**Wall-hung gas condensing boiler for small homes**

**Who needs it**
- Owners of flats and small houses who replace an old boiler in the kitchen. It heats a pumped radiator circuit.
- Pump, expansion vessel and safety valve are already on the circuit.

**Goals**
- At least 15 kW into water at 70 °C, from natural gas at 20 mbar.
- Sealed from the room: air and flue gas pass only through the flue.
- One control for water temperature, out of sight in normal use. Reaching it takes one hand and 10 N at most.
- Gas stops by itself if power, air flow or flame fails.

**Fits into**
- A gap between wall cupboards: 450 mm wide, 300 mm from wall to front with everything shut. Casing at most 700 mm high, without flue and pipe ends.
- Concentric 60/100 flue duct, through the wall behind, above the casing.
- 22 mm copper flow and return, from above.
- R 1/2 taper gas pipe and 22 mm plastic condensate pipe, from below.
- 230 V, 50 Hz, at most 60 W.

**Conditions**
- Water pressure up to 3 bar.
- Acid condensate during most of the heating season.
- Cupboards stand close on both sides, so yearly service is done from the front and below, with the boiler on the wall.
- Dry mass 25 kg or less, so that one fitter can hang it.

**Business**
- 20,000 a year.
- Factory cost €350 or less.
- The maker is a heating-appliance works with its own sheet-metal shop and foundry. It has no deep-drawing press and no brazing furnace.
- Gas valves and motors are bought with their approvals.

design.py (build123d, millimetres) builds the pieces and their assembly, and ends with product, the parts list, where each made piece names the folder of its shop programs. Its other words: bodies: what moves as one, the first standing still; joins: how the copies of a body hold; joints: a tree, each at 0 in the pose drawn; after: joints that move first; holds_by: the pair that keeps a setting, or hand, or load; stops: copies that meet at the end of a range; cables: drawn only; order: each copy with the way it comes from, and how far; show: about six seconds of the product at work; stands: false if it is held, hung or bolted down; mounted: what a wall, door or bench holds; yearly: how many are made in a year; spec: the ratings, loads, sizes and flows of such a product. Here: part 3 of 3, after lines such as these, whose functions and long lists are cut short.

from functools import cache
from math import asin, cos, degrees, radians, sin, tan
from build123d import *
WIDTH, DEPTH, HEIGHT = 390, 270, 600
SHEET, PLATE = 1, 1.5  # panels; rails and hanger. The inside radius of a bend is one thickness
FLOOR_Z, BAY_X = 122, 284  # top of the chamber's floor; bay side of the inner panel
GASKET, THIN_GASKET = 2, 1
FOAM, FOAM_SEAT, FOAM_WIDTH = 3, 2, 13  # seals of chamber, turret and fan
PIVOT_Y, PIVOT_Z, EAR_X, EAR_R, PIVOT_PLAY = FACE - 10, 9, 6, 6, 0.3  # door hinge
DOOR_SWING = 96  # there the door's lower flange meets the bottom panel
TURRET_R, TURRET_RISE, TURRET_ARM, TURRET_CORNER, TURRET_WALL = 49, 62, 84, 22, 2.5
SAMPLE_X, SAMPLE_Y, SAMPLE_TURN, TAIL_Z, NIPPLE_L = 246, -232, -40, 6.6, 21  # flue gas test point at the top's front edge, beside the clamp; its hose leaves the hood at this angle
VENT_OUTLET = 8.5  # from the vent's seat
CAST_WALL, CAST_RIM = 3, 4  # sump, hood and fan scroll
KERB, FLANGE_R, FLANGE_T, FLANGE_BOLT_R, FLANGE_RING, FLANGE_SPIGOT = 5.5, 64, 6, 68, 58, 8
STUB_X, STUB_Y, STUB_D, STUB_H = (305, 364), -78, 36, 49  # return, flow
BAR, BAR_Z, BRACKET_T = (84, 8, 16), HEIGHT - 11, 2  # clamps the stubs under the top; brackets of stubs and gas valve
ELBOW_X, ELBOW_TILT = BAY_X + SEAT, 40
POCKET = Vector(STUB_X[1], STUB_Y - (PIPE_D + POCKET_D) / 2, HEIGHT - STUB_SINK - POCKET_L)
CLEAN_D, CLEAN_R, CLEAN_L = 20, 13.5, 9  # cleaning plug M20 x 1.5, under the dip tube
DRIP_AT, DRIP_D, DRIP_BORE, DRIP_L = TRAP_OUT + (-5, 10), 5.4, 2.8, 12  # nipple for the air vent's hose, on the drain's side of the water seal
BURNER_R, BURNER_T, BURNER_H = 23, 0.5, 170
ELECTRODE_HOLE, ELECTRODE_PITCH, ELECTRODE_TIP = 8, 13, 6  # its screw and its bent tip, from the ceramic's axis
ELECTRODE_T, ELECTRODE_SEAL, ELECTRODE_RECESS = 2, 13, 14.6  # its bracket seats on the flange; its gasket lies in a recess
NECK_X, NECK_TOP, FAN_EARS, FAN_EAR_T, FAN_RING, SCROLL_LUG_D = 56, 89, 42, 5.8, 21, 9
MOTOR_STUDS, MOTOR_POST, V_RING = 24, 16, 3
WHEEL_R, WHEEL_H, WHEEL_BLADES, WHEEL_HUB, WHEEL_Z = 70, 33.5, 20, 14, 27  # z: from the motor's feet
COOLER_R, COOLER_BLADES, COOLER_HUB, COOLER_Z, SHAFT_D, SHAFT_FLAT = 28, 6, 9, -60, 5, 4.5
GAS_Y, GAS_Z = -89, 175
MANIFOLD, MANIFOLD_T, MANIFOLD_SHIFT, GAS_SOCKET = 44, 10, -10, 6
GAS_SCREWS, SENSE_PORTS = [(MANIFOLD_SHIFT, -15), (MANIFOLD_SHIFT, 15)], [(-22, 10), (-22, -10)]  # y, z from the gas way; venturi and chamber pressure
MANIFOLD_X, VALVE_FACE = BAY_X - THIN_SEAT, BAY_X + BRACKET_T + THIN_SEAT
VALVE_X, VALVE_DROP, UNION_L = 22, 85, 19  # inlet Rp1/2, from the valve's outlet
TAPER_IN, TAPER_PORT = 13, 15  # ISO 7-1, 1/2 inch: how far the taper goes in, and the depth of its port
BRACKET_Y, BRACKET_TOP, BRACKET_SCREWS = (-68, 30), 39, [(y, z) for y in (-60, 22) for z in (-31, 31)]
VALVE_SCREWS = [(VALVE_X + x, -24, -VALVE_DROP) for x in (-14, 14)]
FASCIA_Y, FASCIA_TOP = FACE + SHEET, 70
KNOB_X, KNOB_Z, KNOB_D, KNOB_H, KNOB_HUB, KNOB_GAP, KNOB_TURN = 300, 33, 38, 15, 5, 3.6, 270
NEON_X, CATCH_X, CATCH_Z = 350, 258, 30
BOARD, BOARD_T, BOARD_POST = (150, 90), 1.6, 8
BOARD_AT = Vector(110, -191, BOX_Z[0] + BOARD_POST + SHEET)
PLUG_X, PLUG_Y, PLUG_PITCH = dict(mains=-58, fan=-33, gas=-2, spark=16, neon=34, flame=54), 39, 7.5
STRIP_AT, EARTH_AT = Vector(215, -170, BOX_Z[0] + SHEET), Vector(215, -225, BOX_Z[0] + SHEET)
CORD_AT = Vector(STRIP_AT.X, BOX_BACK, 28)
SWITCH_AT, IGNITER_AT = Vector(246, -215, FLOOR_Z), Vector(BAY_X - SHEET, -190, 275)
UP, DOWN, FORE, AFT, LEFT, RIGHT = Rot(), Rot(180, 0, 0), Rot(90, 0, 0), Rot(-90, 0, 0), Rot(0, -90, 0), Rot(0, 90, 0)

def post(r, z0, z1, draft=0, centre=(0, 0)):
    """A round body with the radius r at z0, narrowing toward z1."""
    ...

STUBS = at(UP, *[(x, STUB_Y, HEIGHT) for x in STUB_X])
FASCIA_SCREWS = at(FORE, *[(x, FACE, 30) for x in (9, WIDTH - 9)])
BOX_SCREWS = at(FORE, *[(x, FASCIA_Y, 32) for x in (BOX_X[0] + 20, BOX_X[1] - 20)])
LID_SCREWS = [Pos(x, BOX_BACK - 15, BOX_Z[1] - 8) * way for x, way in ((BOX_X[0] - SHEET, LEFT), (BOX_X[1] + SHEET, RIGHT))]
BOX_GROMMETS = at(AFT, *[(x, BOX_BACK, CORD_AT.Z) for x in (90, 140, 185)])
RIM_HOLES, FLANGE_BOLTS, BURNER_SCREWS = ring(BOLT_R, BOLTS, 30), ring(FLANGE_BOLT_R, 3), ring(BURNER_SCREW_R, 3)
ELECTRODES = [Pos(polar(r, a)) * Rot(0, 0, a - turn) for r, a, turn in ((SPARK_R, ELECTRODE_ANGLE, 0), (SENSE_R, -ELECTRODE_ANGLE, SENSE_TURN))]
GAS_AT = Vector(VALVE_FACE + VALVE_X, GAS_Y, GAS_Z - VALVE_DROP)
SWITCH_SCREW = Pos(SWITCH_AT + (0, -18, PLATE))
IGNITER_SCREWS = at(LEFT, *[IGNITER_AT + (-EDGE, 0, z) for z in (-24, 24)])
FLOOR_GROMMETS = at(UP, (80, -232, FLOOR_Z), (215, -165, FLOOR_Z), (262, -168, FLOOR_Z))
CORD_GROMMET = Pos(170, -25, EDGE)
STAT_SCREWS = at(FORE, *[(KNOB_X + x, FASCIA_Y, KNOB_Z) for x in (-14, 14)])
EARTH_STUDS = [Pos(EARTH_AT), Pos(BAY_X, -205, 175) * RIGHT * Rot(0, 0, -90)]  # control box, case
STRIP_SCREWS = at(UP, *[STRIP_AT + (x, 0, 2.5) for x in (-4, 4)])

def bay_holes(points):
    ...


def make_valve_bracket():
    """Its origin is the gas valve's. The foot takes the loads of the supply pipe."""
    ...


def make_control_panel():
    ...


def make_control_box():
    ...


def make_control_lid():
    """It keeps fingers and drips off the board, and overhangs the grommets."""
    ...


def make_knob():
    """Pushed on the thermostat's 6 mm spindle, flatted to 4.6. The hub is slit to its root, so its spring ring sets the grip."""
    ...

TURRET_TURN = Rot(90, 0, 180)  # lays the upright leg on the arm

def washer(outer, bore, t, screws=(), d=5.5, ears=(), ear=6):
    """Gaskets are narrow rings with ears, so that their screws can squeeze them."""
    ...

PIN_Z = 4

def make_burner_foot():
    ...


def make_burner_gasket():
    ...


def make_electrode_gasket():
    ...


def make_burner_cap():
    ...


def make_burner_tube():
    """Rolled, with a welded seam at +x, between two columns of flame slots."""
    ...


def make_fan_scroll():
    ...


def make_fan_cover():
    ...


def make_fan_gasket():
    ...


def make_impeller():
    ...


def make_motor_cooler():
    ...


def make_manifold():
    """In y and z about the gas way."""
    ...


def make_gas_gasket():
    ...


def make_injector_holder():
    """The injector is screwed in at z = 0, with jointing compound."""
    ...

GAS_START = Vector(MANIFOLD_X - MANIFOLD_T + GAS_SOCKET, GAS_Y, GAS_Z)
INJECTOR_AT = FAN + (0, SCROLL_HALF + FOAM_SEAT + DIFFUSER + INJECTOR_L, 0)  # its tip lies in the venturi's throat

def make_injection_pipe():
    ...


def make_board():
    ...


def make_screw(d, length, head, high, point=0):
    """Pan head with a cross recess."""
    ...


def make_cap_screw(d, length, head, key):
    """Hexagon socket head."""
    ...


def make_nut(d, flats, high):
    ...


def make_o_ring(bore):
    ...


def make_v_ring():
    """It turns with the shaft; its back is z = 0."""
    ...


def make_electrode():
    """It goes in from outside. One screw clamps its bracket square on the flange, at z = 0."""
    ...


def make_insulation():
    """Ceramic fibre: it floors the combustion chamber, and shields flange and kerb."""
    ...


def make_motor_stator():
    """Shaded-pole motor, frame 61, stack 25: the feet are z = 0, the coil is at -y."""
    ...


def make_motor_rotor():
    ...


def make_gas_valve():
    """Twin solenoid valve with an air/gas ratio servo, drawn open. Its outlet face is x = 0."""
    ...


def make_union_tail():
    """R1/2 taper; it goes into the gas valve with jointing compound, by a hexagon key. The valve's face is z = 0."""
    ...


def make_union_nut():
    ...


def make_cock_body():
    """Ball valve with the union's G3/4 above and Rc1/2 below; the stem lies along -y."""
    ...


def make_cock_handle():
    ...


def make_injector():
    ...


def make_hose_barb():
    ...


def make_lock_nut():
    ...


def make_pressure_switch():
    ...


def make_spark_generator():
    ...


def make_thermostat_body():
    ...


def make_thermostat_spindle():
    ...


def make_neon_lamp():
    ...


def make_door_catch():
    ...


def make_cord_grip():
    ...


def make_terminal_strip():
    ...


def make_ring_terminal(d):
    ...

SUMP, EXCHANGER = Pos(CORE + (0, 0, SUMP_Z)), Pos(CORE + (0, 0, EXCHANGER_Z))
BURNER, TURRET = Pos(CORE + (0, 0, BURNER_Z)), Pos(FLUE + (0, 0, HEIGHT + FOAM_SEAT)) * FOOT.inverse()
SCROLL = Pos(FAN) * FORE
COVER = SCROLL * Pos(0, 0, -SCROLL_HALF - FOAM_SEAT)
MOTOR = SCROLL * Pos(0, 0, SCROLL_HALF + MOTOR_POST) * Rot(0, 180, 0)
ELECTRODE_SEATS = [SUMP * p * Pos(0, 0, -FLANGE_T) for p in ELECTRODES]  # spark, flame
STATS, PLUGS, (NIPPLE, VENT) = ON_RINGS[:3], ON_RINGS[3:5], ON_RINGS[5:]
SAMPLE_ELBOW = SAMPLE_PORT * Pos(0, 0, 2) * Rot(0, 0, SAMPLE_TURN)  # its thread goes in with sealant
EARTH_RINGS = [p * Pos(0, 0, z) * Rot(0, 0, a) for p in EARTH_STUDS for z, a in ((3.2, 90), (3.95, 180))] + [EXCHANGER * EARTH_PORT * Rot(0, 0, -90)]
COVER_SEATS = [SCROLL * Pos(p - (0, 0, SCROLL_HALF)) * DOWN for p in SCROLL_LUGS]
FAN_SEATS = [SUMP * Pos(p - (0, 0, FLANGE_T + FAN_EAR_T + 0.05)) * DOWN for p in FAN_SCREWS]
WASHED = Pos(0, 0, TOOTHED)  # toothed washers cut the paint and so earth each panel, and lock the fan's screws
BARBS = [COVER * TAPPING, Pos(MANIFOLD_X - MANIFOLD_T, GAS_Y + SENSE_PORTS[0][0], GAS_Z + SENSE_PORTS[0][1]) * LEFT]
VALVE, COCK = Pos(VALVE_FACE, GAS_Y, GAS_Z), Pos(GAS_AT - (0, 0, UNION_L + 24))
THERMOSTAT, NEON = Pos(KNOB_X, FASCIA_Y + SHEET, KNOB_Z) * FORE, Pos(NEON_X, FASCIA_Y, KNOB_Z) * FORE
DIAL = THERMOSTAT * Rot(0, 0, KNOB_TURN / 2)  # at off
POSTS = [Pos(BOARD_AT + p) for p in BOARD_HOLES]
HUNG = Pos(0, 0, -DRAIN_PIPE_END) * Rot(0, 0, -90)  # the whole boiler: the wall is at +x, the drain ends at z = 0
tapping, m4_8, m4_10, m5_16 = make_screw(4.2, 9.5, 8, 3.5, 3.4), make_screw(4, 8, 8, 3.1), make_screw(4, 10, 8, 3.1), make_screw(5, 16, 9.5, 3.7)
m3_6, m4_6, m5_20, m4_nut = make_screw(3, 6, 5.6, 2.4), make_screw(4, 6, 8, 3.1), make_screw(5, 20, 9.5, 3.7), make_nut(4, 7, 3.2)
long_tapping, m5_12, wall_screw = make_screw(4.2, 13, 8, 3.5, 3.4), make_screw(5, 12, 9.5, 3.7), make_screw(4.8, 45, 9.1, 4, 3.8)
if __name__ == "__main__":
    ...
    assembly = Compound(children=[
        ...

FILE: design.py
        *[SUMP * Pos(p - (0, 0, FLANGE_T)) * DOWN * m5_16 for p in FLANGE_BOLTS],  # Flange screw
        SUMP * make_burner_gasket(),  # Burner gasket-1
        BURNER * make_burner_foot(),  # Burner foot-1
        BURNER * Pos(0, 0, PLATE) * make_burner_tube(),  # Burner tube-1
        BURNER * Pos(0, 0, PLATE + BURNER_H) * make_burner_cap(),  # Burner cap-1
        *[BURNER * Pos(p + (0, 0, PLATE)) * m4_8 for p in BURNER_SCREWS],  # Burner screw
        *[p * make_electrode() for p in ELECTRODE_SEATS],  # Electrode
        *[p * make_electrode_gasket() for p in ELECTRODE_SEATS],  # Electrode gasket

        *[p * Pos(ELECTRODE_PITCH, 0, -ELECTRODE_T) * DOWN * m4_10 for p in ELECTRODE_SEATS],  # Electrode screw
        SUMP * Pos(0, 0, FLANGE_SPIGOT) * make_insulation(),  # Burner insulation-1
        SCROLL * make_fan_scroll(),  # Fan scroll-1
        COVER * make_fan_gasket(),  # Fan gasket-1
        COVER * make_fan_cover(),  # Fan cover-1

        *[p * Pos(0, 0, FOAM_SEAT + CAST_WALL) * long_tapping for p in COVER_SEATS],  # Cover screw

        SUMP * Pos(0, 0, -FLANGE_T - 0.75) * make_o_ring(2 * FAN_RING - 2),  # Fan O-ring-1
        *[p * WASHED * make_cap_screw(4, 12, 7, 3) for p in FAN_SEATS],  # Fan screw
        MOTOR * make_motor_stator(),  # Fan motor-1
        MOTOR * make_motor_rotor(),  # Fan motor rotor-1
        *[MOTOR * Pos(s * MOTOR_STUDS, 0, MOTOR_POST + CAST_WALL) * make_lock_nut() for s in (-1, 1)],  # Motor nut
        MOTOR * Pos(0, 0, WHEEL_Z) * make_impeller(),  # Impeller-1
        MOTOR * Pos(0, 0, WHEEL_Z) * make_v_ring(),  # Shaft seal-1
        MOTOR * Pos(0, 0, COOLER_Z) * make_motor_cooler(),  # Motor cooler-1
        *[MOTOR * p * washer(5.75, SHAFT_D / 2 - 0.04, 0.3) for p in (Pos(0, 0, WHEEL_Z + WHEEL_HUB), Pos(0, 0, COOLER_Z) * DOWN)],  # Push-on washer
        *[p * make_hose_barb() for p in BARBS],  # Hose barb
        VALVE * make_gas_valve(),  # Gas valve-1
        VALVE * make_valve_bracket(),  # Valve bracket-1
        *[VALVE * Pos(p) * DOWN * Pos(0, 0, BRACKET_T) * m5_12 for p in VALVE_SCREWS],  # Valve screw
        *[p * Pos(0, 0, -SHEET) * DOWN * tapping for p in bay_holes(BRACKET_SCREWS)],  # Bracket screw
        Pos(GAS_AT) * make_union_tail(),  # Union tail-1
        Pos(GAS_AT) * make_union_nut(),  # Union nut-1
        Pos(GAS_AT - (0, 0, UNION_L)) * washer(12, 8.5, 2),  # Union washer-1
        COCK * make_cock_body(),  # Gas cock-1
        COCK * make_cock_handle(),  # Gas cock handle-1
        *[Pos(x, GAS_Y, GAS_Z) * LEFT * make_gas_gasket() for x in (BAY_X, BAY_X + BRACKET_T + THIN_GASKET)],  # Gas gasket
        Pos(MANIFOLD_X, GAS_Y, GAS_Z) * make_manifold(),  # Manifold-1
        *[Pos(MANIFOLD_X - MANIFOLD_T, GAS_Y + y, GAS_Z + z) * LEFT * m5_20 for y, z in GAS_SCREWS],  # Manifold screw
        Pos(GAS_START) * make_injection_pipe(),  # Injection pipe-1
        Pos(INJECTOR_AT) * FORE * make_injector_holder(),  # Injector holder-1
        Pos(INJECTOR_AT) * FORE * make_injector(),  # Injector-1
        Pos(SWITCH_AT) * make_pressure_switch(),  # Pressure switch-1
        SWITCH_SCREW * tapping,  # Switch screw-1
        Pos(IGNITER_AT) * make_spark_generator(),  # Spark generator-1
        *[p * tapping for p in IGNITER_SCREWS],  # Generator screw
        Location() * make_control_panel(),  # Control panel-1
        *[p * tapping for p in FASCIA_SCREWS],  # Panel screw
        Location() * make_control_box(),  # Control box-1
        Location() * make_control_lid(),  # Control lid-1
        *[p * tapping for p in LID_SCREWS],  # Lid screw
        *[p * WASHED * tapping for p in BOX_SCREWS],  # Box screw
        *[p * Pos(0, 0, -BOARD_POST - SHEET) * washer(2.1, 1.5, BOARD_POST + SHEET) for p in POSTS],  # Board post
        Pos(BOARD_AT) * make_board(),  # Ignition board-1
        *[p * Pos(0, 0, BOARD_T) * m3_6 for p in POSTS],  # Board screw
        Pos(STRIP_AT) * make_terminal_strip(),  # Terminal strip-1
        *[p * make_screw(2.2, 9.5, 4.2, 1.8, 1.8) for p in STRIP_SCREWS],  # Strip screw
        *[p * Pos(0, 0, -SHEET) * post(2, 0, 12) for p in EARTH_STUDS],  # Earth stud
        *[p * m4_nut for p in EARTH_STUDS],  # Earth nut
        *[p * make_ring_terminal(4) for p in EARTH_RINGS[:4]],  # Earth terminal
        *[p * Pos(0, 0, 4.7) * make_lock_nut() for p in EARTH_STUDS],  # Earth lock nut
        EARTH_RINGS[4] * make_ring_terminal(5),  # Exchanger terminal-1
        EARTH_RINGS[4] * Pos(0, 0, 0.75) * washer(4.6, 2.55, 1.2),  # Spring washer-1
        EARTH_RINGS[4] * Pos(0, 0, 1.95) * m5_12,  # Earth screw-1
        Pos(CORD_AT) * AFT * make_cord_grip(),  # Cord grip-1
        THERMOSTAT * make_thermostat_body(),  # Control thermostat-1
        DIAL * make_thermostat_spindle(),  # Thermostat spindle-1
        *[p * m4_6 for p in STAT_SCREWS],  # Thermostat screw
        DIAL * Pos(0, 0, SHEET + KNOB_GAP) * make_knob(),  # Knob-1
        DIAL * Pos(0, 0, SHEET + KNOB_GAP + 3.2) * washer(KNOB_HUB + 0.45, KNOB_HUB - 0.05, 4.5),  # Knob ring-1
        NEON * make_neon_lamp(),  # Neon lamp-1
        NEON * Pos(0, 0, -SHEET - 2) * make_nut(10, 13, 2),  # Neon nut-1
        Pos(CATCH_X, FASCIA_Y, CATCH_Z) * FORE * make_door_catch(),  # Door catch-1
    ])
    assembly.move(HUNG)


def xyz(point):
    return [round(v, 2) for v in (HUNG * Pos(Vector(point))).position]


def heading(way):
    return [round(v, 4) for v in (HUNG * Pos(Vector(way))).position - HUNG.position]


def on(place, *point):
    return (place * Pos(*point)).position


def made(material, finish, *names, **more):
    return {n: {"folder": n.lower().replace(" ", "_"), "material": material, "finish": finish, **more} for n in names}


def bought(name, *names, **more):
    return {n: {"bought": name, **more} for n in names}


def unit(name, material, finish, grams, *threads, **more):
    return {"bought": name, "material": material, "finish": finish, "grams": grams, "threads": list(threads), **more}


def thread(male, d, pitch, start, end, **more):
    return {"male": male, "d": d, "pitch": pitch, "from": list(start), "to": list(end), **more}


def copies(name, count, first=1):
    return [f"{name}-{k}" for k in range(first, first + count)]


def listed(names):
    """Names without a number mean the first copy."""
    return [n if n[0] == "@" or n[-1].isdigit() else n + "-1" for n in ([names] if isinstance(names, str) else names)]


def put(names, way=(0, 0, 1), travel=30):
    return {"put": listed(names), "from": heading(way), "travel": travel}


def slide(names, *moves):
    return {"put": listed(names), "path": [heading(m) for m in moves]}


def group(name, *steps):
    return {"group": name, "steps": list(steps)}


def lead(colour, *points, d=2):
    return {"d": d, "finish": colour, "through": [["frame", xyz(p)] for p in points]}


def terminal(plug, pole):
    """A wire's end in the board's terminal."""
    at_board = BOARD_AT + (PLUG_X[plug] + (pole - 0.5) * PLUG_PITCH, PLUG_Y + 4, BOARD_T + 4)
    return [at_board, at_board + (0, 14, 2)]


def out(k):
    """Through a grommet in the control box's back, and up."""
    return [BOX_GROMMETS[k].position + step for step in ((0, -9, 0), (0, 0, 0), (0, 12, 0), (0, 20, 18), (0, 8, 42))]


def pole(k, side):
    end = STRIP_AT + (8 * k, 8 * side, 3.4)
    return [end, end + (0, 12 * side, 2)]


def through(k):
    return [FLOOR_GROMMETS[k].position + (0, 0, z) for z in (-25, 0, 20)]


def tab(place, end, way):
    return [on(place, *end), on(place, Vector(end) + Vector(way) * 12)]


def barrel(k):
    return tab(EARTH_RINGS[k], (17, 0, 2.15), (1, 0, 0))


def stat_tab(k, side):
    return tab(STATS[k], (15 * side, 0, 10.6), (side, 0, 0.5))


WHITE, LIVE, NEUTRAL, EARTH = "white paint", "brown plastic", "blue plastic", "green plastic"
FRONT, BACK, ABOVE, BELOW, LEFTWARD, RIGHTWARD = (0, -1, 0), (0, 1, 0), (0, 0, 1), (0, 0, -1), (-1, 0, 0), (1, 0, 0)
M10 = thread(True, 10, 1, (0, 0, 0), (0, 0, -7))
MOTOR_NAME = "shaded-pole fan motor 230 V 40 W, 2500 rpm, flatted shaft at both ends, thermal cut-out"
STAT_NAME, NEON_NAME = "capillary thermostat, off and 50-82 C, 16 A, short spindle, phial 6.5 x 95", "neon indicator 230 V, 10 mm, with leads and nut"
COCK_NAME = "gas service cock Rc1/2 with a G3/4 union, T handle"
BAY_WAY = [(340, -200, 110), (340, -200, 330)]  # the loom's way up the bay
HOSE_TEE = (212, -110, 192)
SOCKET_WAY = (0, sin(radians(ELBOW_TILT)), cos(radians(ELBOW_TILT)))

product = {
    "name": "Wall-hung gas condensing boiler",
    "yearly": 20000,
    "pieces": {
        **made("steel DC01", WHITE, "Case", "Top panel", "Inner panel", "Chamber floor", "Rail", "Hanger", "Front panel", "Door", "Door hinge",
               "Bottom panel", "Control panel", "Turret clamp", "Stub bracket"),
        **made("galvanised steel DX51D", "zinc steel", "Wall plate", "Sealing panel", "Control box", "Control lid", "Valve bracket"),
        **made("mild steel S235", "zinc steel", "Stub clamp", "Stub spacer"),
        **made("stainless steel 304", "stainless steel", "Burner tube", "Burner cap", "Burner foot"),
        **made("aluminium A380", WHITE, "Turret", "Turret stud"),
        **made("aluminium A380", "dark grey paint", "Hood", "Sump"),  # coated against the condensate
        **made("aluminium A380", "aluminium", "Burner flange", "Fan scroll", "Fan cover"),
        **made("aluminium A356", "aluminium", "Heat exchanger"),
        **made("brass CC754S", "brass", "Water elbow"),
        **made("brass C360", "nickel", "Pipe stub"),
        **made("brass C360", "brass", "Manifold", "Injector holder"),
        **made("copper", "copper", "Flow pipe", "Return pipe", "Injection pipe", "Phial pocket"),
        **made("ABS", "#d4d4d4 plastic", "Trim", "Knob"),
        **made("PP", "white plastic", "Siphon cup", "Siphon lid", "Drain pipe"),
        **made("PA6-GF30", "black plastic", "Impeller", "Motor cooler"),
        **made("foam", "dark grey foam", "Casing seal", "Turret seal", "Fan gasket"),  # closed-cell EPDM; the fan's is nitrile
        **made("rubber EPDM", "black rubber", "Water gasket", "Drain bush"),
        **made("rubber NBR", "black rubber", "Gas gasket"),
        **made("silicone", "red rubber", "Exchanger gasket", "Kerb gasket", "Burner gasket", "Electrode gasket", "Flue sleeve", "Duct seal"),
        **made("FR4", "green", "Ignition board"),
        **bought("TAPPING 4.2x9.5", *[n + " screw" for n in ("Sealing", "Front", "Bottom", "Stud", "Rail", "Switch", "Generator", "Panel", "Box", "Lid", "Bracket")]),
        **bought("TAPPING 4.2x13", "Trim screw", "Cover screw"),
        **bought("TAPPING 2.2x9.5", "Strip screw"),
        **bought("TAPPING 4.8x45", "Wall screw"),  # No. 10 screws in wall plugs
        **bought("ISO7045 M3x6", "Board screw"),
        **bought("ISO7045 M4x6", "Thermostat screw"),
        **bought("ISO7045 M4x8", "Burner screw", material="stainless steel 304", finish="stainless steel"),
        **bought("ISO7045 M4x10", "Electrode screw"),
        **bought("ISO4762 M4x12", "Fan screw"),  # the rear one rides to its hole on the key
        **bought("ISO7045 M5x12", "Sump screw", "Hood screw", "Earth screw", "Valve screw"),
        **bought("ISO7045 M5x16", "Siphon screw", "Flange screw"),
        **bought("ISO4762 M5x16", "Elbow screw"),
        **bought("ISO4762 M5x55", "Stub screw"),
        **bought("ISO7045 M5x20", "Manifold screw"),
        **bought("ISO7045 M8x20", "Clamp screw"),
        **bought("ISO4032 M4", "Earth nut"),
        **bought("ISO4035 M10x1", "Sampling nut", material="stainless steel 304", finish="stainless steel"),
        **bought("ISO10511 M4", "Motor nut", "Earth lock nut"),
        **bought("STUD M4x12", "Earth stud"),  # with a flush, knurled head
        **bought("STANDOFF M3x9", "Board post"),
        **bought("DIN6799 3.2", "Hinge clip", flexible=True),
        **bought("ORING 20x2", "Siphon O-ring", material="rubber EPDM"),
        **bought("ORING 114x2", "Flange O-ring", material="rubber FKM"),
        **bought("ORING 40x2", "Fan O-ring", material="rubber NBR"),
        "Weld nut": unit("square weld nut DIN 928 M8", "steel", WHITE, 7, thread(False, 8, 1.25, (0, 0, 0), (0, 0, 6.5))),
        "Stub nut": unit("square weld nut DIN 928 M5", "steel", WHITE, 2, thread(False, 5, 0.8, (0, 0, 0), (0, 0, 4.2))),
        "Rail stud": unit("headed weld stud 6 x 4.5, head 16", "steel", WHITE, 4),
        "Hinge pin": unit("headed pin 4 x 6 with a groove for an E-clip 3.2", "zinc steel", "zinc steel", 0.9),
        "Shaft seal": unit("V-ring V-5A for a 5 mm shaft", "rubber NBR", "black rubber", 0.1, flexible=True),
        "Air vent": unit("automatic air vent M10x1 with swelling discs and a swivel outlet for a 4 mm hose, 10 bar, 110 C", "brass", "nickel", 20, M10),
        "Sampling elbow": unit("elbow hose barb fitting M10x1, hose 6 mm, stainless", "stainless steel 316", "stainless steel", 17, thread(True, 10, 1, (0, 0, 0), (0, 0, -8))),
        "Sampling nipple": unit("bulkhead elbow M10x1, hose 6 mm at both ends, stainless", "stainless steel 316", "stainless steel", 20, thread(True, 10, 1, (0, 0, 0), (0, 0, -8))),
        "Sampling cap": unit("push-on silicone cap for a 6 mm nipple, 12 deep", "silicone", "black rubber", 0.6),
        "Sleeve clip": unit("worm-drive hose clip DIN 3017, 80-100, band 9, stainless", "stainless steel 304", "stainless steel", 26),
        "Siphon plug": unit("blanking plug M20x1.5, PP", "PP", "black plastic", 4, thread(True, CLEAN_D, 1.5, (0, 0, 0), (0, 0, -CLEAN_L - 1))),
        "Siphon washer": unit("flat rubber washer for M20, 2 thick", "rubber EPDM", "black rubber", 0.6),
        "Wall spacer": unit("nylon spacer 15 x 5.2 x 8", "PA6", "white plastic", 1.4),
        "Spacer": unit("round spacer M4 x 2, bore 4.3, outside 7, aluminium", "aluminium", "aluminium", 0.13),
        "Clamp spacer": unit("round weld spacer M8 x 4.5, bore 8.4, outside 15, steel", "steel", WHITE, 4.3),
        "Toothed washer": unit("toothed lock washer DIN 6798 A 4.3 x 8 x 0.5", "spring steel", "zinc steel", 0.14),
        "Spring washer": unit("spring lock washer M5, DIN 127 B, 5.1 x 9.2 x 1.2", "spring steel", "zinc steel", 0.4),
        "Push-on washer": unit("push-on retaining washer for a 5 mm shaft, 11.5 x 0.3", "spring steel", "blackened steel", 0.2, flexible=True),
        "Knob ring": unit("knob clip, spring ring for a 10 mm hub", "spring steel", "zinc steel", 0.6, flexible=True),
        "Grommet": unit("rubber grommet for a 12 mm hole, with a skin that is pierced tight on the wires, 1 mm panel", "rubber EPDM", "black rubber", 1, flexible=True),
        "Cord grommet": unit("rubber grommet for a 12 mm hole, 12 x 8, 1 mm panel", "rubber EPDM", "black rubber", 1, flexible=True),
        "Pad grommet": unit("rubber grommet for a 68 mm hole, 68 x 59, 1 mm panel", "rubber EPDM", "black rubber", 7, flexible=True),
        "Drain grommet": unit("rubber grommet for a 28 mm hole, 28 x 21.4, 1 mm panel", "rubber EPDM", "black rubber", 2, flexible=True),
        "Core plug": unit("screw plug DIN908 M16x1.5, steel, hexagon socket 8", "steel", "zinc steel", 22, thread(True, 16, 1.5, (0, 0, -2.25), (0, 0, -12))),
        "Core plug ring": unit("flat sealing ring DIN 7603 16 x 20 x 1.5, aluminium, for M16", "aluminium", "aluminium", 0.45),
        "Drain plug": unit("screw plug DIN908 M10x1, steel, hexagon socket 5", "steel", "zinc steel", 7.3, thread(True, 10, 1, (0, 0, -1.5), (0, 0, -8))),
        "Sealing ring": unit("flat sealing ring DIN 7603 10 x 14 x 1, aluminium, for M10", "aluminium", "aluminium", 0.2),
        **{f"{n} thermostat": unit(f"screw-in limit thermostat M10x1, opens at {c} C, manual reset, 250 V 10 A", "brass", "brass", 18, M10)
           for n, c in (("Overheat", 95), ("Dry fire", 95), ("Flue", 130))},
        "Electrode": unit("boiler electrode on a bracket for one M4 screw, ceramic 7 x 71, 18 kV", "alumina ceramic", "white glazed ceramic", 16),
        "Burner insulation": unit("burner insulation ring 93 x 50 x 36 with three locating notches, vacuum-formed ceramic fibre, 1260 C", "ceramic fibre", "white ceramic", 48),
        "Fan motor": unit(MOTOR_NAME, "electrical steel", "grey steel", 763, *[thread(True, 4, 0.7, (s * MOTOR_STUDS, 0, 0), (s * MOTOR_STUDS, 0, 25)) for s in (-1, 1)]),
        "Fan motor rotor": unit(MOTOR_NAME, "steel", "steel", 131),
        "Gas valve": unit("twin solenoid gas valve with air/gas ratio servo 1:11, 230 V 9 W, inlet Rp1/2", "aluminium", "aluminium", 750,
                          *[thread(False, 5, 0.8, (0, *p), (12, *p)) for p in GAS_SCREWS], *[thread(False, 5, 0.8, p, Vector(p) + (0, 0, 12)) for p in VALVE_SCREWS],
                          thread(False, 20.955, 1.814, (VALVE_X, 0, -VALVE_DROP), (VALVE_X, 0, TAPER_PORT - VALVE_DROP))),
        "Gas cock": unit(COCK_NAME, "brass", "nickel", 127, thread(True, 26.441, 1.814, (0, 0, 24), (0, 0, 13.5)),
                         thread(False, 20.955, 1.814, (0, 0, -13 - TAPER_PORT), (0, 0, -13), taper="1:16")),
        "Union tail": unit("union tail R1/2 for a G3/4 nut", "brass", "brass", 67, thread(True, 20.955, 1.814, (0, 0, 0), (0, 0, TAPER_IN), taper="1:16")),
        "Union nut": unit("union nut G3/4", "brass", "brass", 36, thread(False, 26.441, 1.814, (0, 0, -27), (0, 0, -14))),
        "Union washer": unit("fibre washer 24 x 17 x 2, approved for gas", "aramid fibre", "green plastic", 0.8),
        "Gas cock handle": unit(COCK_NAME, "aluminium", "yellow paint", 8),
        "Injector": unit("gas injector M10x1, bore 3.8", "brass", "brass", 9, M10),
        "Hose barb": unit("hose barb fitting M5, hose 4 mm, straight, brass", "brass", "brass", 3.4, thread(True, 5, 0.8, (0, 0, -0.8), (0, 0, -4.5))),
        "Pressure switch": unit("air pressure switch, makes at 70 Pa of suction and breaks at 55, 250 V 1.5 A, on its bracket", "PBT-GF30", "black plastic", 60),
        "Spark generator": unit("spark generator 230 V 1 W, 15 kV, one outlet and an earth tab", "PBT-GF30", "black plastic", 70),
        "Control thermostat": unit(STAT_NAME, "phenolic plastic", "white plastic", 65, *[thread(False, 4, 0.7, (x, 0, 0), (x, 0, -6.5)) for x in (-14, 14)]),

        "Thermostat spindle": unit(STAT_NAME, "zinc steel", "zinc steel", 6),
        "Thermostat phial": unit("phial 6.5 x 95 at the end of the thermostat's capillary", "copper", "copper", 20),
        "Split pin": unit("opened split pin ISO1234 2 x 16, in 8 mm pin, zinc-plated steel", "zinc steel", "zinc steel", 0.3, flexible=True),  # its legs are bent open
        "Neon lamp": unit(NEON_NAME, "PC", "red plastic", 4, thread(True, 10, 0.75, (0, 0, 0), (0, 0, -15))),
        "Neon nut": unit(NEON_NAME, "brass", "nickel", 1.5, thread(False, 10, 0.75, (0, 0, 0), (0, 0, 2))),
        "Door catch": unit("push-in magnetic catch, 10 mm hole, 10 N", "PA6", "white plastic", 6),
        "Cord grip": unit("strain relief bushing, hole 12 x 10.8, round cord 6.8", "PA6", "black plastic", 1.4),
        "Terminal strip": unit("3-way screw terminal strip 2.5 mm2, 450 V", "PA6", "white plastic", 6),
        "Earth terminal": unit("insulated ring terminal M4, 1.5 mm2", "copper", "tin", 0.7),
        "Exchanger terminal": unit("insulated ring terminal M5, 1.5 mm2", "copper", "tin", 0.7),
    },
    "bodies": {
        "frame": ["Case-1"],
        "door": ["Door-1", "Door hinge-1", "Door hinge-2"],
        "knob": ["Thermostat spindle-1", "Knob-1", "Knob ring-1"],
        "fan": ["Fan motor rotor-1", "Impeller-1", "Shaft seal-1", "Motor cooler-1", "Push-on washer-1", "Push-on washer-2"],
        "cock": ["Gas cock handle-1"],
    },

    "joins": [
        # Spot welds; the chamber's seams and corners are then filled with sealant
        *[["Case-1", n, "weld"] for n in ("Top panel-1", "Inner panel-1", "Chamber floor-1", "Rail-1", "Hanger-1")],
        *[["Inner panel-1", n, "weld"] for n in ("Top panel-1", "Chamber floor-1", "Rail-2")],
        ["Weld nut-1", "Top panel-1", "weld"], *[[n, "Door-1", "weld"] for n in copies("Door hinge", 2)],
        ["Stub bracket-1", "Top panel-1", "weld"], ["Stub nut-1", "Stub bracket-1", "weld"], ["Clamp spacer-1", "Turret clamp-1", "weld"],
        *[[f"Rail stud-{k}", f"Rail-{k}", "weld"] for k in (1, 2)],
        ["Burner tube-1", "Burner cap-1", "weld"], ["Burner tube-1", "Burner foot-1", "weld"],  # TIG
        ["Siphon cup-1", "Siphon lid-1", "weld"],  # hot plate
        # These seven are silver brazed with a torch
        ["Flow pipe-1", "Water elbow-1", "solder"], ["Flow pipe-1", "Pipe stub-2", "solder"], ["Flow pipe-1", "Phial pocket-1", "solder"],
        ["Return pipe-1", "Water elbow-2", "solder"], ["Return pipe-1", "Pipe stub-1", "solder"], ["Injection pipe-1", "Manifold-1", "solder"],
        ["Injection pipe-1", "Injector holder-1", "solder"],
        ["Casing seal-1", "Sealing panel-1", "glue"], ["Turret seal-1", "Top panel-1", "glue"],  # self-adhesive
        ["Drain bush-1", "Siphon cup-1", "press"], ["Drain pipe-1", "Drain bush-1", "press"],
        ["Flue sleeve-1", "Hood-1", "press"], ["Flue sleeve-1", "Turret-1", "press"], ["Duct seal-1", "Turret-1", "press"], ["Shaft seal-1", "Fan motor rotor-1", "press"],
        *[[n, "Control box-1", "press"] for n in copies("Board post", 5) + ["Earth stud-1"]], ["Earth stud-2", "Inner panel-1", "press"],  # self-clinching
        ["Sleeve clip-1", "Flue sleeve-1", "clamp"], ["Sampling cap-1", "Sampling nipple-1", "press"],
        ["Knob ring-1", "Knob-1", "clamp"], *[[n, "Fan motor rotor-1", "clamp"] for n in copies("Push-on washer", 2)], ["Burner insulation-1", "Burner flange-1", "press"],
        ["Knob-1", "Thermostat spindle-1", "press"], ["Impeller-1", "Fan motor rotor-1", "press"], ["Motor cooler-1", "Fan motor rotor-1", "press"],
        ["Door catch-1", "Control panel-1", "snap"], ["Cord grip-1", "Control box-1", "snap"], ["Cord grommet-1", "Case-1", "snap"],
        *[[n, "Control box-1", "snap"] for n in copies("Grommet", 3, 4)],
        *[[n, "Inner panel-1", "snap"] for n in copies("Pad grommet", 2)],
        *[[n, "Chamber floor-1", "snap"] for n in copies("Grommet", 3) + ["Drain grommet-1"]],
    ],
    "joints": [
        {"name": "door", "type": "hinge", "on": "frame", "moves": "door", "at": xyz((WIDTH / 2, PIVOT_Y, PIVOT_Z)), "axis": heading(RIGHTWARD), "range": [0, DOOR_SWING],
         "holds_by": ["Door catch-1", "Door-1"]},  # a magnet; open, the door lies on its stop
        {"name": "knob", "type": "hinge", "on": "frame", "moves": "knob", "at": xyz(THERMOSTAT.position), "axis": heading(BACK), "range": [0, KNOB_TURN],
         "holds_by": ["Control thermostat-1", "Thermostat spindle-1"], "after": {"door": DOOR_SWING}},  # friction and stops lie inside the unit
        {"name": "fan", "type": "hinge", "on": "frame", "moves": "fan", "at": xyz(MOTOR.position), "axis": heading(FRONT)},
        {"name": "cock", "type": "hinge", "on": "frame", "moves": "cock", "at": xyz(COCK.position), "axis": heading(BACK), "range": [0, 90],
         "holds_by": ["Gas cock-1", "Gas cock handle-1"]},  # seats and stops lie inside the unit
    ],
    "stops": [{"joint": "door", "at": 0, "between": ["Door-1", "Door catch-1"]}, {"joint": "door", "at": DOOR_SWING, "between": ["Door-1", "Bottom panel-1"]}],
    "cables": [
        # The cord runs on to a fused spur. Wires end in push-on sleeves, and the two hoses meet in a tee
        lead("white rubber", *[on(CORD_GROMMET, 0, 0, z) for z in (-18, 0, 10)], CORD_AT + (-10, 50, 0), CORD_AT + (0, 14, 0), CORD_AT - (0, 16, 0), d=6.8),
        *[lead(colour, CORD_AT - (0, 16, 0), *pole(k, 1)[::-1]) for k, colour in ((-1, EARTH), (0, NEUTRAL), (1, LIVE))],
        lead(EARTH, *pole(-1, -1), barrel(0)[0]),
        lead(EARTH, *barrel(1), (192, -170, 35), *out(2), *through(1), (205, -225, 300), (125, -244, 340), (110, -243, 375), *barrel(4)[::-1]),
        lead(EARTH, *pole(-1, -1), (195, -170, 32), *out(2), (295, -205, 105), *barrel(2)[::-1]),
        lead(EARTH, *tab(Pos(IGNITER_AT), (-14, -32, 11), (0, -0.7, 0.5)), (205, -229, 303), (127, -244, 342), (112, -243, 375), *barrel(4)[::-1]),
        lead(EARTH, *barrel(3), *tab(VALVE, (22, -74, -25), (0, -1, 0))[::-1]),
        lead(EARTH, *pole(-1, -1), (193, -170, 28), (188, -136, 26), *terminal("flame", 1)[::-1]),
        lead(NEUTRAL, *pole(0, -1), (196, -175, 40), (180, -128, 42), (70, -127, 42), *terminal("mains", 1)[::-1]),
        lead(LIVE, *pole(1, -1), (200, -165, 36), *out(2), *BAY_WAY, *stat_tab(0, -1)[::-1]),
        lead(LIVE, *stat_tab(0, 1), (365, -140, 350), *BAY_WAY[::-1], *tab(THERMOSTAT, (10, 28, -21), (0, 1, 0))[::-1]),
        lead(LIVE, *tab(THERMOSTAT, (-10, 28, -21), (0, 1, 0)), (240, -160, 80), *out(0)[::-1], *terminal("mains", 0)[::-1]),
        *[lead(colour, *terminal("fan", k), *out(0), *through(0), *tab(MOTOR, (18 * k - 9, -36, -46), (0, -0.5, -0.5))[::-1]) for k, colour in enumerate((LIVE, NEUTRAL))],
        *[lead(colour, *terminal("spark", k), *out(1), *through(2), (274, -200, 220), *tab(Pos(IGNITER_AT), (12 * k - 20, -32, 0), (0, -0.7, -0.5))[::-1])
          for k, colour in enumerate((LIVE, NEUTRAL))],
        *[lead(colour, *terminal("neon", k), *out(1), (300, -175, 65), *tab(NEON, (4 * k - 2, 0, -45), (0, 0, -1))[::-1]) for k, colour in enumerate((LIVE, NEUTRAL))],
        lead(LIVE, *terminal("gas", 0), *out(0), *through(2), (258, -180, 205), *tab(Pos(SWITCH_AT), (6, 12, 74), (0, 0, 1))[::-1]),
        lead(LIVE, *tab(Pos(SWITCH_AT), (-6, 12, 74), (0, 0, 1)), (240, -228, 330), (245, -228, 565), *stat_tab(2, 1)[::-1]),
        lead(LIVE, *stat_tab(2, -1), (170, -230, 570), (160, -240, 510), *stat_tab(1, 1)[::-1]),
        lead(LIVE, *stat_tab(1, -1), (60, -238, 460), (60, -238, 335), (210, -225, 290), *through(1)[::-1], BAY_WAY[0], *tab(VALVE, (14, -74, -12), (0, -1, 0))[::-1]),
        lead(NEUTRAL, *tab(VALVE, (30, -74, -12), (0, -1, 0)), BAY_WAY[0], (260, -150, 80), *out(0)[::-1], *terminal("gas", 1)[::-1]),
        lead("white rubber", *terminal("flame", 0), *out(1), *through(1), (205, -155, 265), on(ELECTRODE_SEATS[1], 0, 0, -29)),
        lead("red rubber", *tab(Pos(IGNITER_AT), (-14, 34, 0), (0, 1, 0)), (205, -115, 280), on(ELECTRODE_SEATS[0], 0, 0, -29), d=5),
        lead("copper", *tab(THERMOSTAT, (0, 0, -30), (0, 0, -1)), (370, -170, 110), (375, -125, 450), POCKET - (0, 0, 15), POCKET + (0, 0, PIN_Z + 1), d=1.5),
        lead("clear rubber", *tab(BARBS[0], (0, 0, 10), (0, 0, 1.5)), (175, -86, 205), HOSE_TEE, *tab(BARBS[1], (0, 0, 10), (0, 0, 1.5))[::-1], d=6),
        lead("clear rubber", HOSE_TEE, *tab(Pos(SWITCH_AT), (-12, 30, 42), (0, 1.5, 0))[::-1], d=6),
        # Silicone hoses that fall all the way: from the air vent to the siphon, and from the sampling nipple to the hood
        lead("clear rubber", *tab(VENT, (10, 0, VENT_OUTLET), (1.3, 0, 0)), (165, -232, 518), (215, -208, 492), (251, -155, 458), (252, -95, 430), (246, -50, 390),
             *tab(SUMP * Pos(DRIP_AT), (0, 0, 0), (0, 0, 2.5))[::-1], d=7),
        lead("red rubber", *tab(NIPPLE, (9, 0, TAIL_Z), (1.7, 0, 0)), *tab(SAMPLE_ELBOW, (9, 0, TAIL_Z), (1.7, 0, 0))[::-1], d=9),
    ],
    "order": [
        put("Wall plate"), put(copies("Wall screw", 2, 2), FRONT, 60),
        group("boiler",
              put("Case"), put("Hanger", BACK), put("Chamber floor", ABOVE, 500),
              group("rail", put("Rail-1"), put("Rail stud-1")), slide("@rail", (20, 0, 0), (0, -250, 0)),
              group("partition", put("Inner panel"), put("Rail-2", LEFTWARD), put("Rail stud-2"), put("Earth stud-2", LEFTWARD)), put("@partition", ABOVE, 500),
              group("top", put("Stub bracket"), put("Stub nut", BACK), put("Top panel"), put("Weld nut", BELOW)), put("@top"),
              put(copies("Turret stud", 2)), slide(copies("Stud screw", 2), (0, 0, -40), (0, -200, 0)),
              put(copies("Grommet", 3) + ["Drain grommet", "Cord grommet"]),
              *[slide(n, (0, 0, -50), (0, -220, 0)) for n in ("Sealing ring-6", "Sampling nipple")], put("Sampling nut"), put("Sampling cap"),
              group("engine",
                    put("Heat exchanger"), put(copies("Core plug ring", 2), LEFTWARD), put(copies("Core plug", 2), LEFTWARD),
                    put(["Exchanger gasket-1", "Kerb gasket"], BELOW), put("Sump", BELOW), put(copies("Sump screw", 6), BELOW),
                    put("Exchanger gasket-2"), put("Hood"), put(copies("Hood screw", 6)), put("Sealing ring-3"), put(["Flue thermostat", "Sampling elbow"]),
                    put("Flue sleeve"), put("Sleeve clip"),
                    put(["Sealing ring-2", "Sealing ring-5", "Sealing ring-7", "Exchanger terminal"], FRONT),
                    put(["Dry fire thermostat", "Drain plug-2", "Air vent", "Spring washer"], FRONT), put("Earth screw", FRONT),
                    group("siphon", put("Siphon cup"), put("Siphon lid", ABOVE, 80), put("Siphon O-ring"), put(["Drain bush", "Siphon washer"], BELOW), put("Siphon plug", BELOW)),
                    put("@siphon", BELOW), put(copies("Siphon screw", 2), BELOW)),
              slide("@engine", (-3, 0, 0), (0, -260, 0)), slide(copies("Rail screw", 2), (0, 0, 30), (0, -80, 0)),
              put(copies("Pad grommet", 2), RIGHTWARD), put(copies("Water gasket", 2), RIGHTWARD),
              group("return", put("Return pipe"), put("Water elbow-2", -Vector(SOCKET_WAY)), put("Pipe stub-1", ABOVE, 50), put("Sealing ring-4", RIGHTWARD), put("Drain plug-1", RIGHTWARD)),
              slide("@return", (0.6, 0, 0), (0, 0, -660)), slide("Elbow screw-3", (30, 0, 0), (0, -200, 0)),
              slide("Elbow screw-4", (30, 0, 0), (0, 0, -30), (0, -200, 0)),
              group("flow", put("Flow pipe"), put("Water elbow-1", -Vector(SOCKET_WAY)), put("Pipe stub-2", ABOVE, 50), put("Phial pocket", FRONT),
                    put("Sealing ring-1", RIGHTWARD), put("Overheat thermostat", RIGHTWARD)),
              slide("@flow", (0.6, 0, 0), (0, 0, -660)), slide("Elbow screw-1", (30, 0, 0), (0, -200, 0)),
              slide("Elbow screw-2", (30, 0, 0), (0, 0, -30), (0, -200, 0)),
              slide("Stub spacer", (0, -100, 0), (0, 0, -30), (0, -120, 0)),
              slide("Stub clamp", (0, -75, 0), (0, 0, -620)), slide("Stub screw", (0, -60, 0), (0, 0, -30), (0, -160, 0)),
              group("valve",
                    put("Gas valve"), put("Gas gasket-2", LEFTWARD), slide("Valve bracket", (0, 0, -1), (-50, 0, 0)), put(copies("Valve screw", 2), BELOW),
                    group("union", put("Union tail"), put("Union nut")), put("@union", BELOW), put("Union washer", BELOW), put(["Gas cock", "Gas cock handle"], BELOW)),
              slide("@valve", (3, 0, 0), (0, 0, -260)), put(copies("Bracket screw", 4), LEFTWARD),
              group("gas pipe", put("Manifold"), put("Injection pipe", LEFTWARD), put("Injector holder"), put("Injector", FRONT), put("Hose barb-2", LEFTWARD),
                    put("Gas gasket-1", RIGHTWARD)),
              slide("@gas pipe", (-3, 0, 0), (0, -250, 0)), put(copies("Manifold screw", 2), LEFTWARD),
              put("Earth nut-2", RIGHTWARD), put("Earth terminal-3", RIGHTWARD), put("Earth terminal-4", RIGHTWARD), put("Earth lock nut-2", RIGHTWARD),
              put("Spark generator", LEFTWARD), put(copies("Generator screw", 2), LEFTWARD),
              slide("Pressure switch", (0, 0, 20), (0, -80, 0)), put("Switch screw"),
              # Burner, electrodes and fan go in last, as they do after a service
              group("burner",
                    put("Burner foot"), put("Burner tube"), put("Burner cap"), put("Burner gasket", BELOW), put("Burner flange", BELOW),
                    put(copies("Burner screw", 3), ABOVE, 200), put("Burner insulation", ABOVE, 200), put("Flange O-ring", ABOVE, 200)),
              slide("@burner", (0, 0, -175), (0, -200, 0)), put(copies("Flange screw", 3) + copies("Electrode gasket", 2), BELOW),
              *[slide(f"Electrode-{k}", (0, 0, -52), p.x_axis.direction * 2.4, (0, 0, -30), (0, -200, 0)) for k, p in enumerate(ELECTRODES, 1)],
              put(copies("Electrode screw", 2), BELOW),
              group("fan",
                    put("Fan scroll"), put(["Fan motor", "Fan motor rotor"], FRONT, 60), put(copies("Motor nut", 2) + ["Shaft seal"], BACK), put("Impeller", BACK, 50),
                    put("Motor cooler", FRONT), put("Push-on washer-1", BACK), put("Push-on washer-2", FRONT), put("Fan gasket", BACK), put(copies("Spacer", 4, 13), BACK),
                    put("Fan cover", BACK), put(copies("Cover screw", 4), BACK), put("Hose barb-1", RIGHTWARD), put("Fan O-ring")),
              slide("@fan", (0, 0, -4), (0, -90, 0), (15, 0, 3.4), (0, -150, 0)),  # the O-ring passes clear under the flange, and is lifted square on to it
              *[slide(n, (0, 0, -15), (0, -120, 0)) for n in ("Toothed washer-9", "Fan screw-1")],
              *[slide(n, (0, 0, -90), (55, 0, 0), (0, -200, 0)) for n in ("Toothed washer-10", "Fan screw-2")],
              group("controls",
                    put("Control box"), put(copies("Board post", 5) + ["Earth stud"], BELOW), put("Ignition board"), put(copies("Board screw", 5)),
                    put("Terminal strip"), put(copies("Strip screw", 2)), put("Earth nut-1"), put("Earth terminal-1"), put("Earth terminal-2"), put("Earth lock nut-1"),
                    put(["Cord grip"] + copies("Grommet", 3, 4), BACK), put("Control lid"), put("Lid screw-1", LEFTWARD), put("Lid screw-2", RIGHTWARD),
                    put("Control panel", FRONT), put(copies("Toothed washer", 2, 7), FRONT), put(copies("Box screw", 2), FRONT),
                    put(["Control thermostat", "Thermostat spindle"], BACK), put(copies("Thermostat screw", 2), FRONT),
                    group("knob", put("Knob"), put("Knob ring", BACK)), put("@knob", FRONT), put("Neon lamp", FRONT, 60), put("Neon nut", BACK, 60), put("Door catch", FRONT)),
              slide("@controls", (0, 25, 0), (0, 0, -90)), put(copies("Panel screw", 2), FRONT),
              put("Thermostat phial", BELOW, 80), put("Split pin", LEFTWARD, 15),
              group("seal", put("Sealing panel"), put("Casing seal", BACK), put(copies("Spacer", 12), BACK)), put("@seal", FRONT), put(copies("Sealing screw", 12), FRONT)),
        slide("@boiler", (0, 0, 30), (0, -40, 0)), put("Wall spacer", BELOW, 100), put("Wall screw", FRONT, 320),
        group("front", put("Front panel"), put("Trim", FRONT), put(copies("Trim screw", 3), BACK)), slide("@front", (0, 0, 12), (0, -40, 0)),
        put(copies("Toothed washer", 2), FRONT), put(copies("Front screw", 2), FRONT),
        put("Drain pipe", BELOW, 270),
        group("bottom", put("Bottom panel"), group("door", put("Door"), put(copies("Door hinge", 2), BACK)), put("@door", FRONT),
              put("Hinge pin-1", RIGHTWARD), put("Hinge pin-2", LEFTWARD), put(copies("Hinge clip", 2), BACK)),
        put("@bottom", FRONT, 280), put(copies("Toothed washer", 4, 3), BELOW), put(copies("Bottom screw", 4), BELOW),
        put("Turret seal"), put("Turret", ABOVE, 60), put("Duct seal", -(TURRET * TURRET_TURN).z_axis.direction, 40),
        group("clamp", put("Turret clamp"), put("Clamp spacer", BELOW)), put("@clamp", FRONT, 120), put("Clamp screw"),
    ],
    "show": [{"move": {"door": DOOR_SWING}, "seconds": 1.5}, {"move": {"knob": 225}, "seconds": 1.2}, {"light": True, "seconds": 0.5},
             {"move": {"fan": 1440}, "seconds": 1.5, "steady": True}, {"move": {"door": 0}, "seconds": 1.3}],
    "stands": False,
    "mounted": ["Wall plate-1", "Wall spacer-1", *copies("Wall screw", 3)],
    "spec": {
        "grams": 28000, "volts": 230, "watts": 50,  # electric input; the burner takes 18.4 kW of gas
        "mates": [["Gas cock-1", "Rc1/2"]],
        # Estimates for the outer faces: the water cools the castings, and the cold mixture the burner's foot
        "hot": {"Burner tube-1": 500, "Burner cap-1": 400, "Burner foot-1": 150, "Burner flange-1": 80, "Heat exchanger-1": 90, "Sump-1": 80, "Hood-1": 80,
                "Electrode-1": 200, "Electrode-2": 200},
        "flows": [{"of": "water", "bar": 3, "in": xyz(on(STUBS[0], 0, 0, STUB_H - 3)), "out": xyz(on(STUBS[1], 0, 0, STUB_H - 3)), "bore": 15},
                  {"of": "gas", "bar": 0.02, "in": xyz(on(COCK, 0, 0, -20)), "out": xyz(INJECTOR_AT - (0, 7, 0)), "open": {"cock": 0}, "shut": {"cock": 90}, "bore": 3.5},
                  # Air comes in; it leaves as flue gas
                  {"of": "air", "bar": 0.003, "in": xyz(on(TURRET * TURRET_TURN, 41, 0, 4 - TURRET_ARM)), "out": xyz(on(TURRET * TURRET_TURN, 0, 0, 4 - TURRET_ARM))}],
        "loads": [{"in": "Heat exchanger-1", "bar": 3}],
    },
}
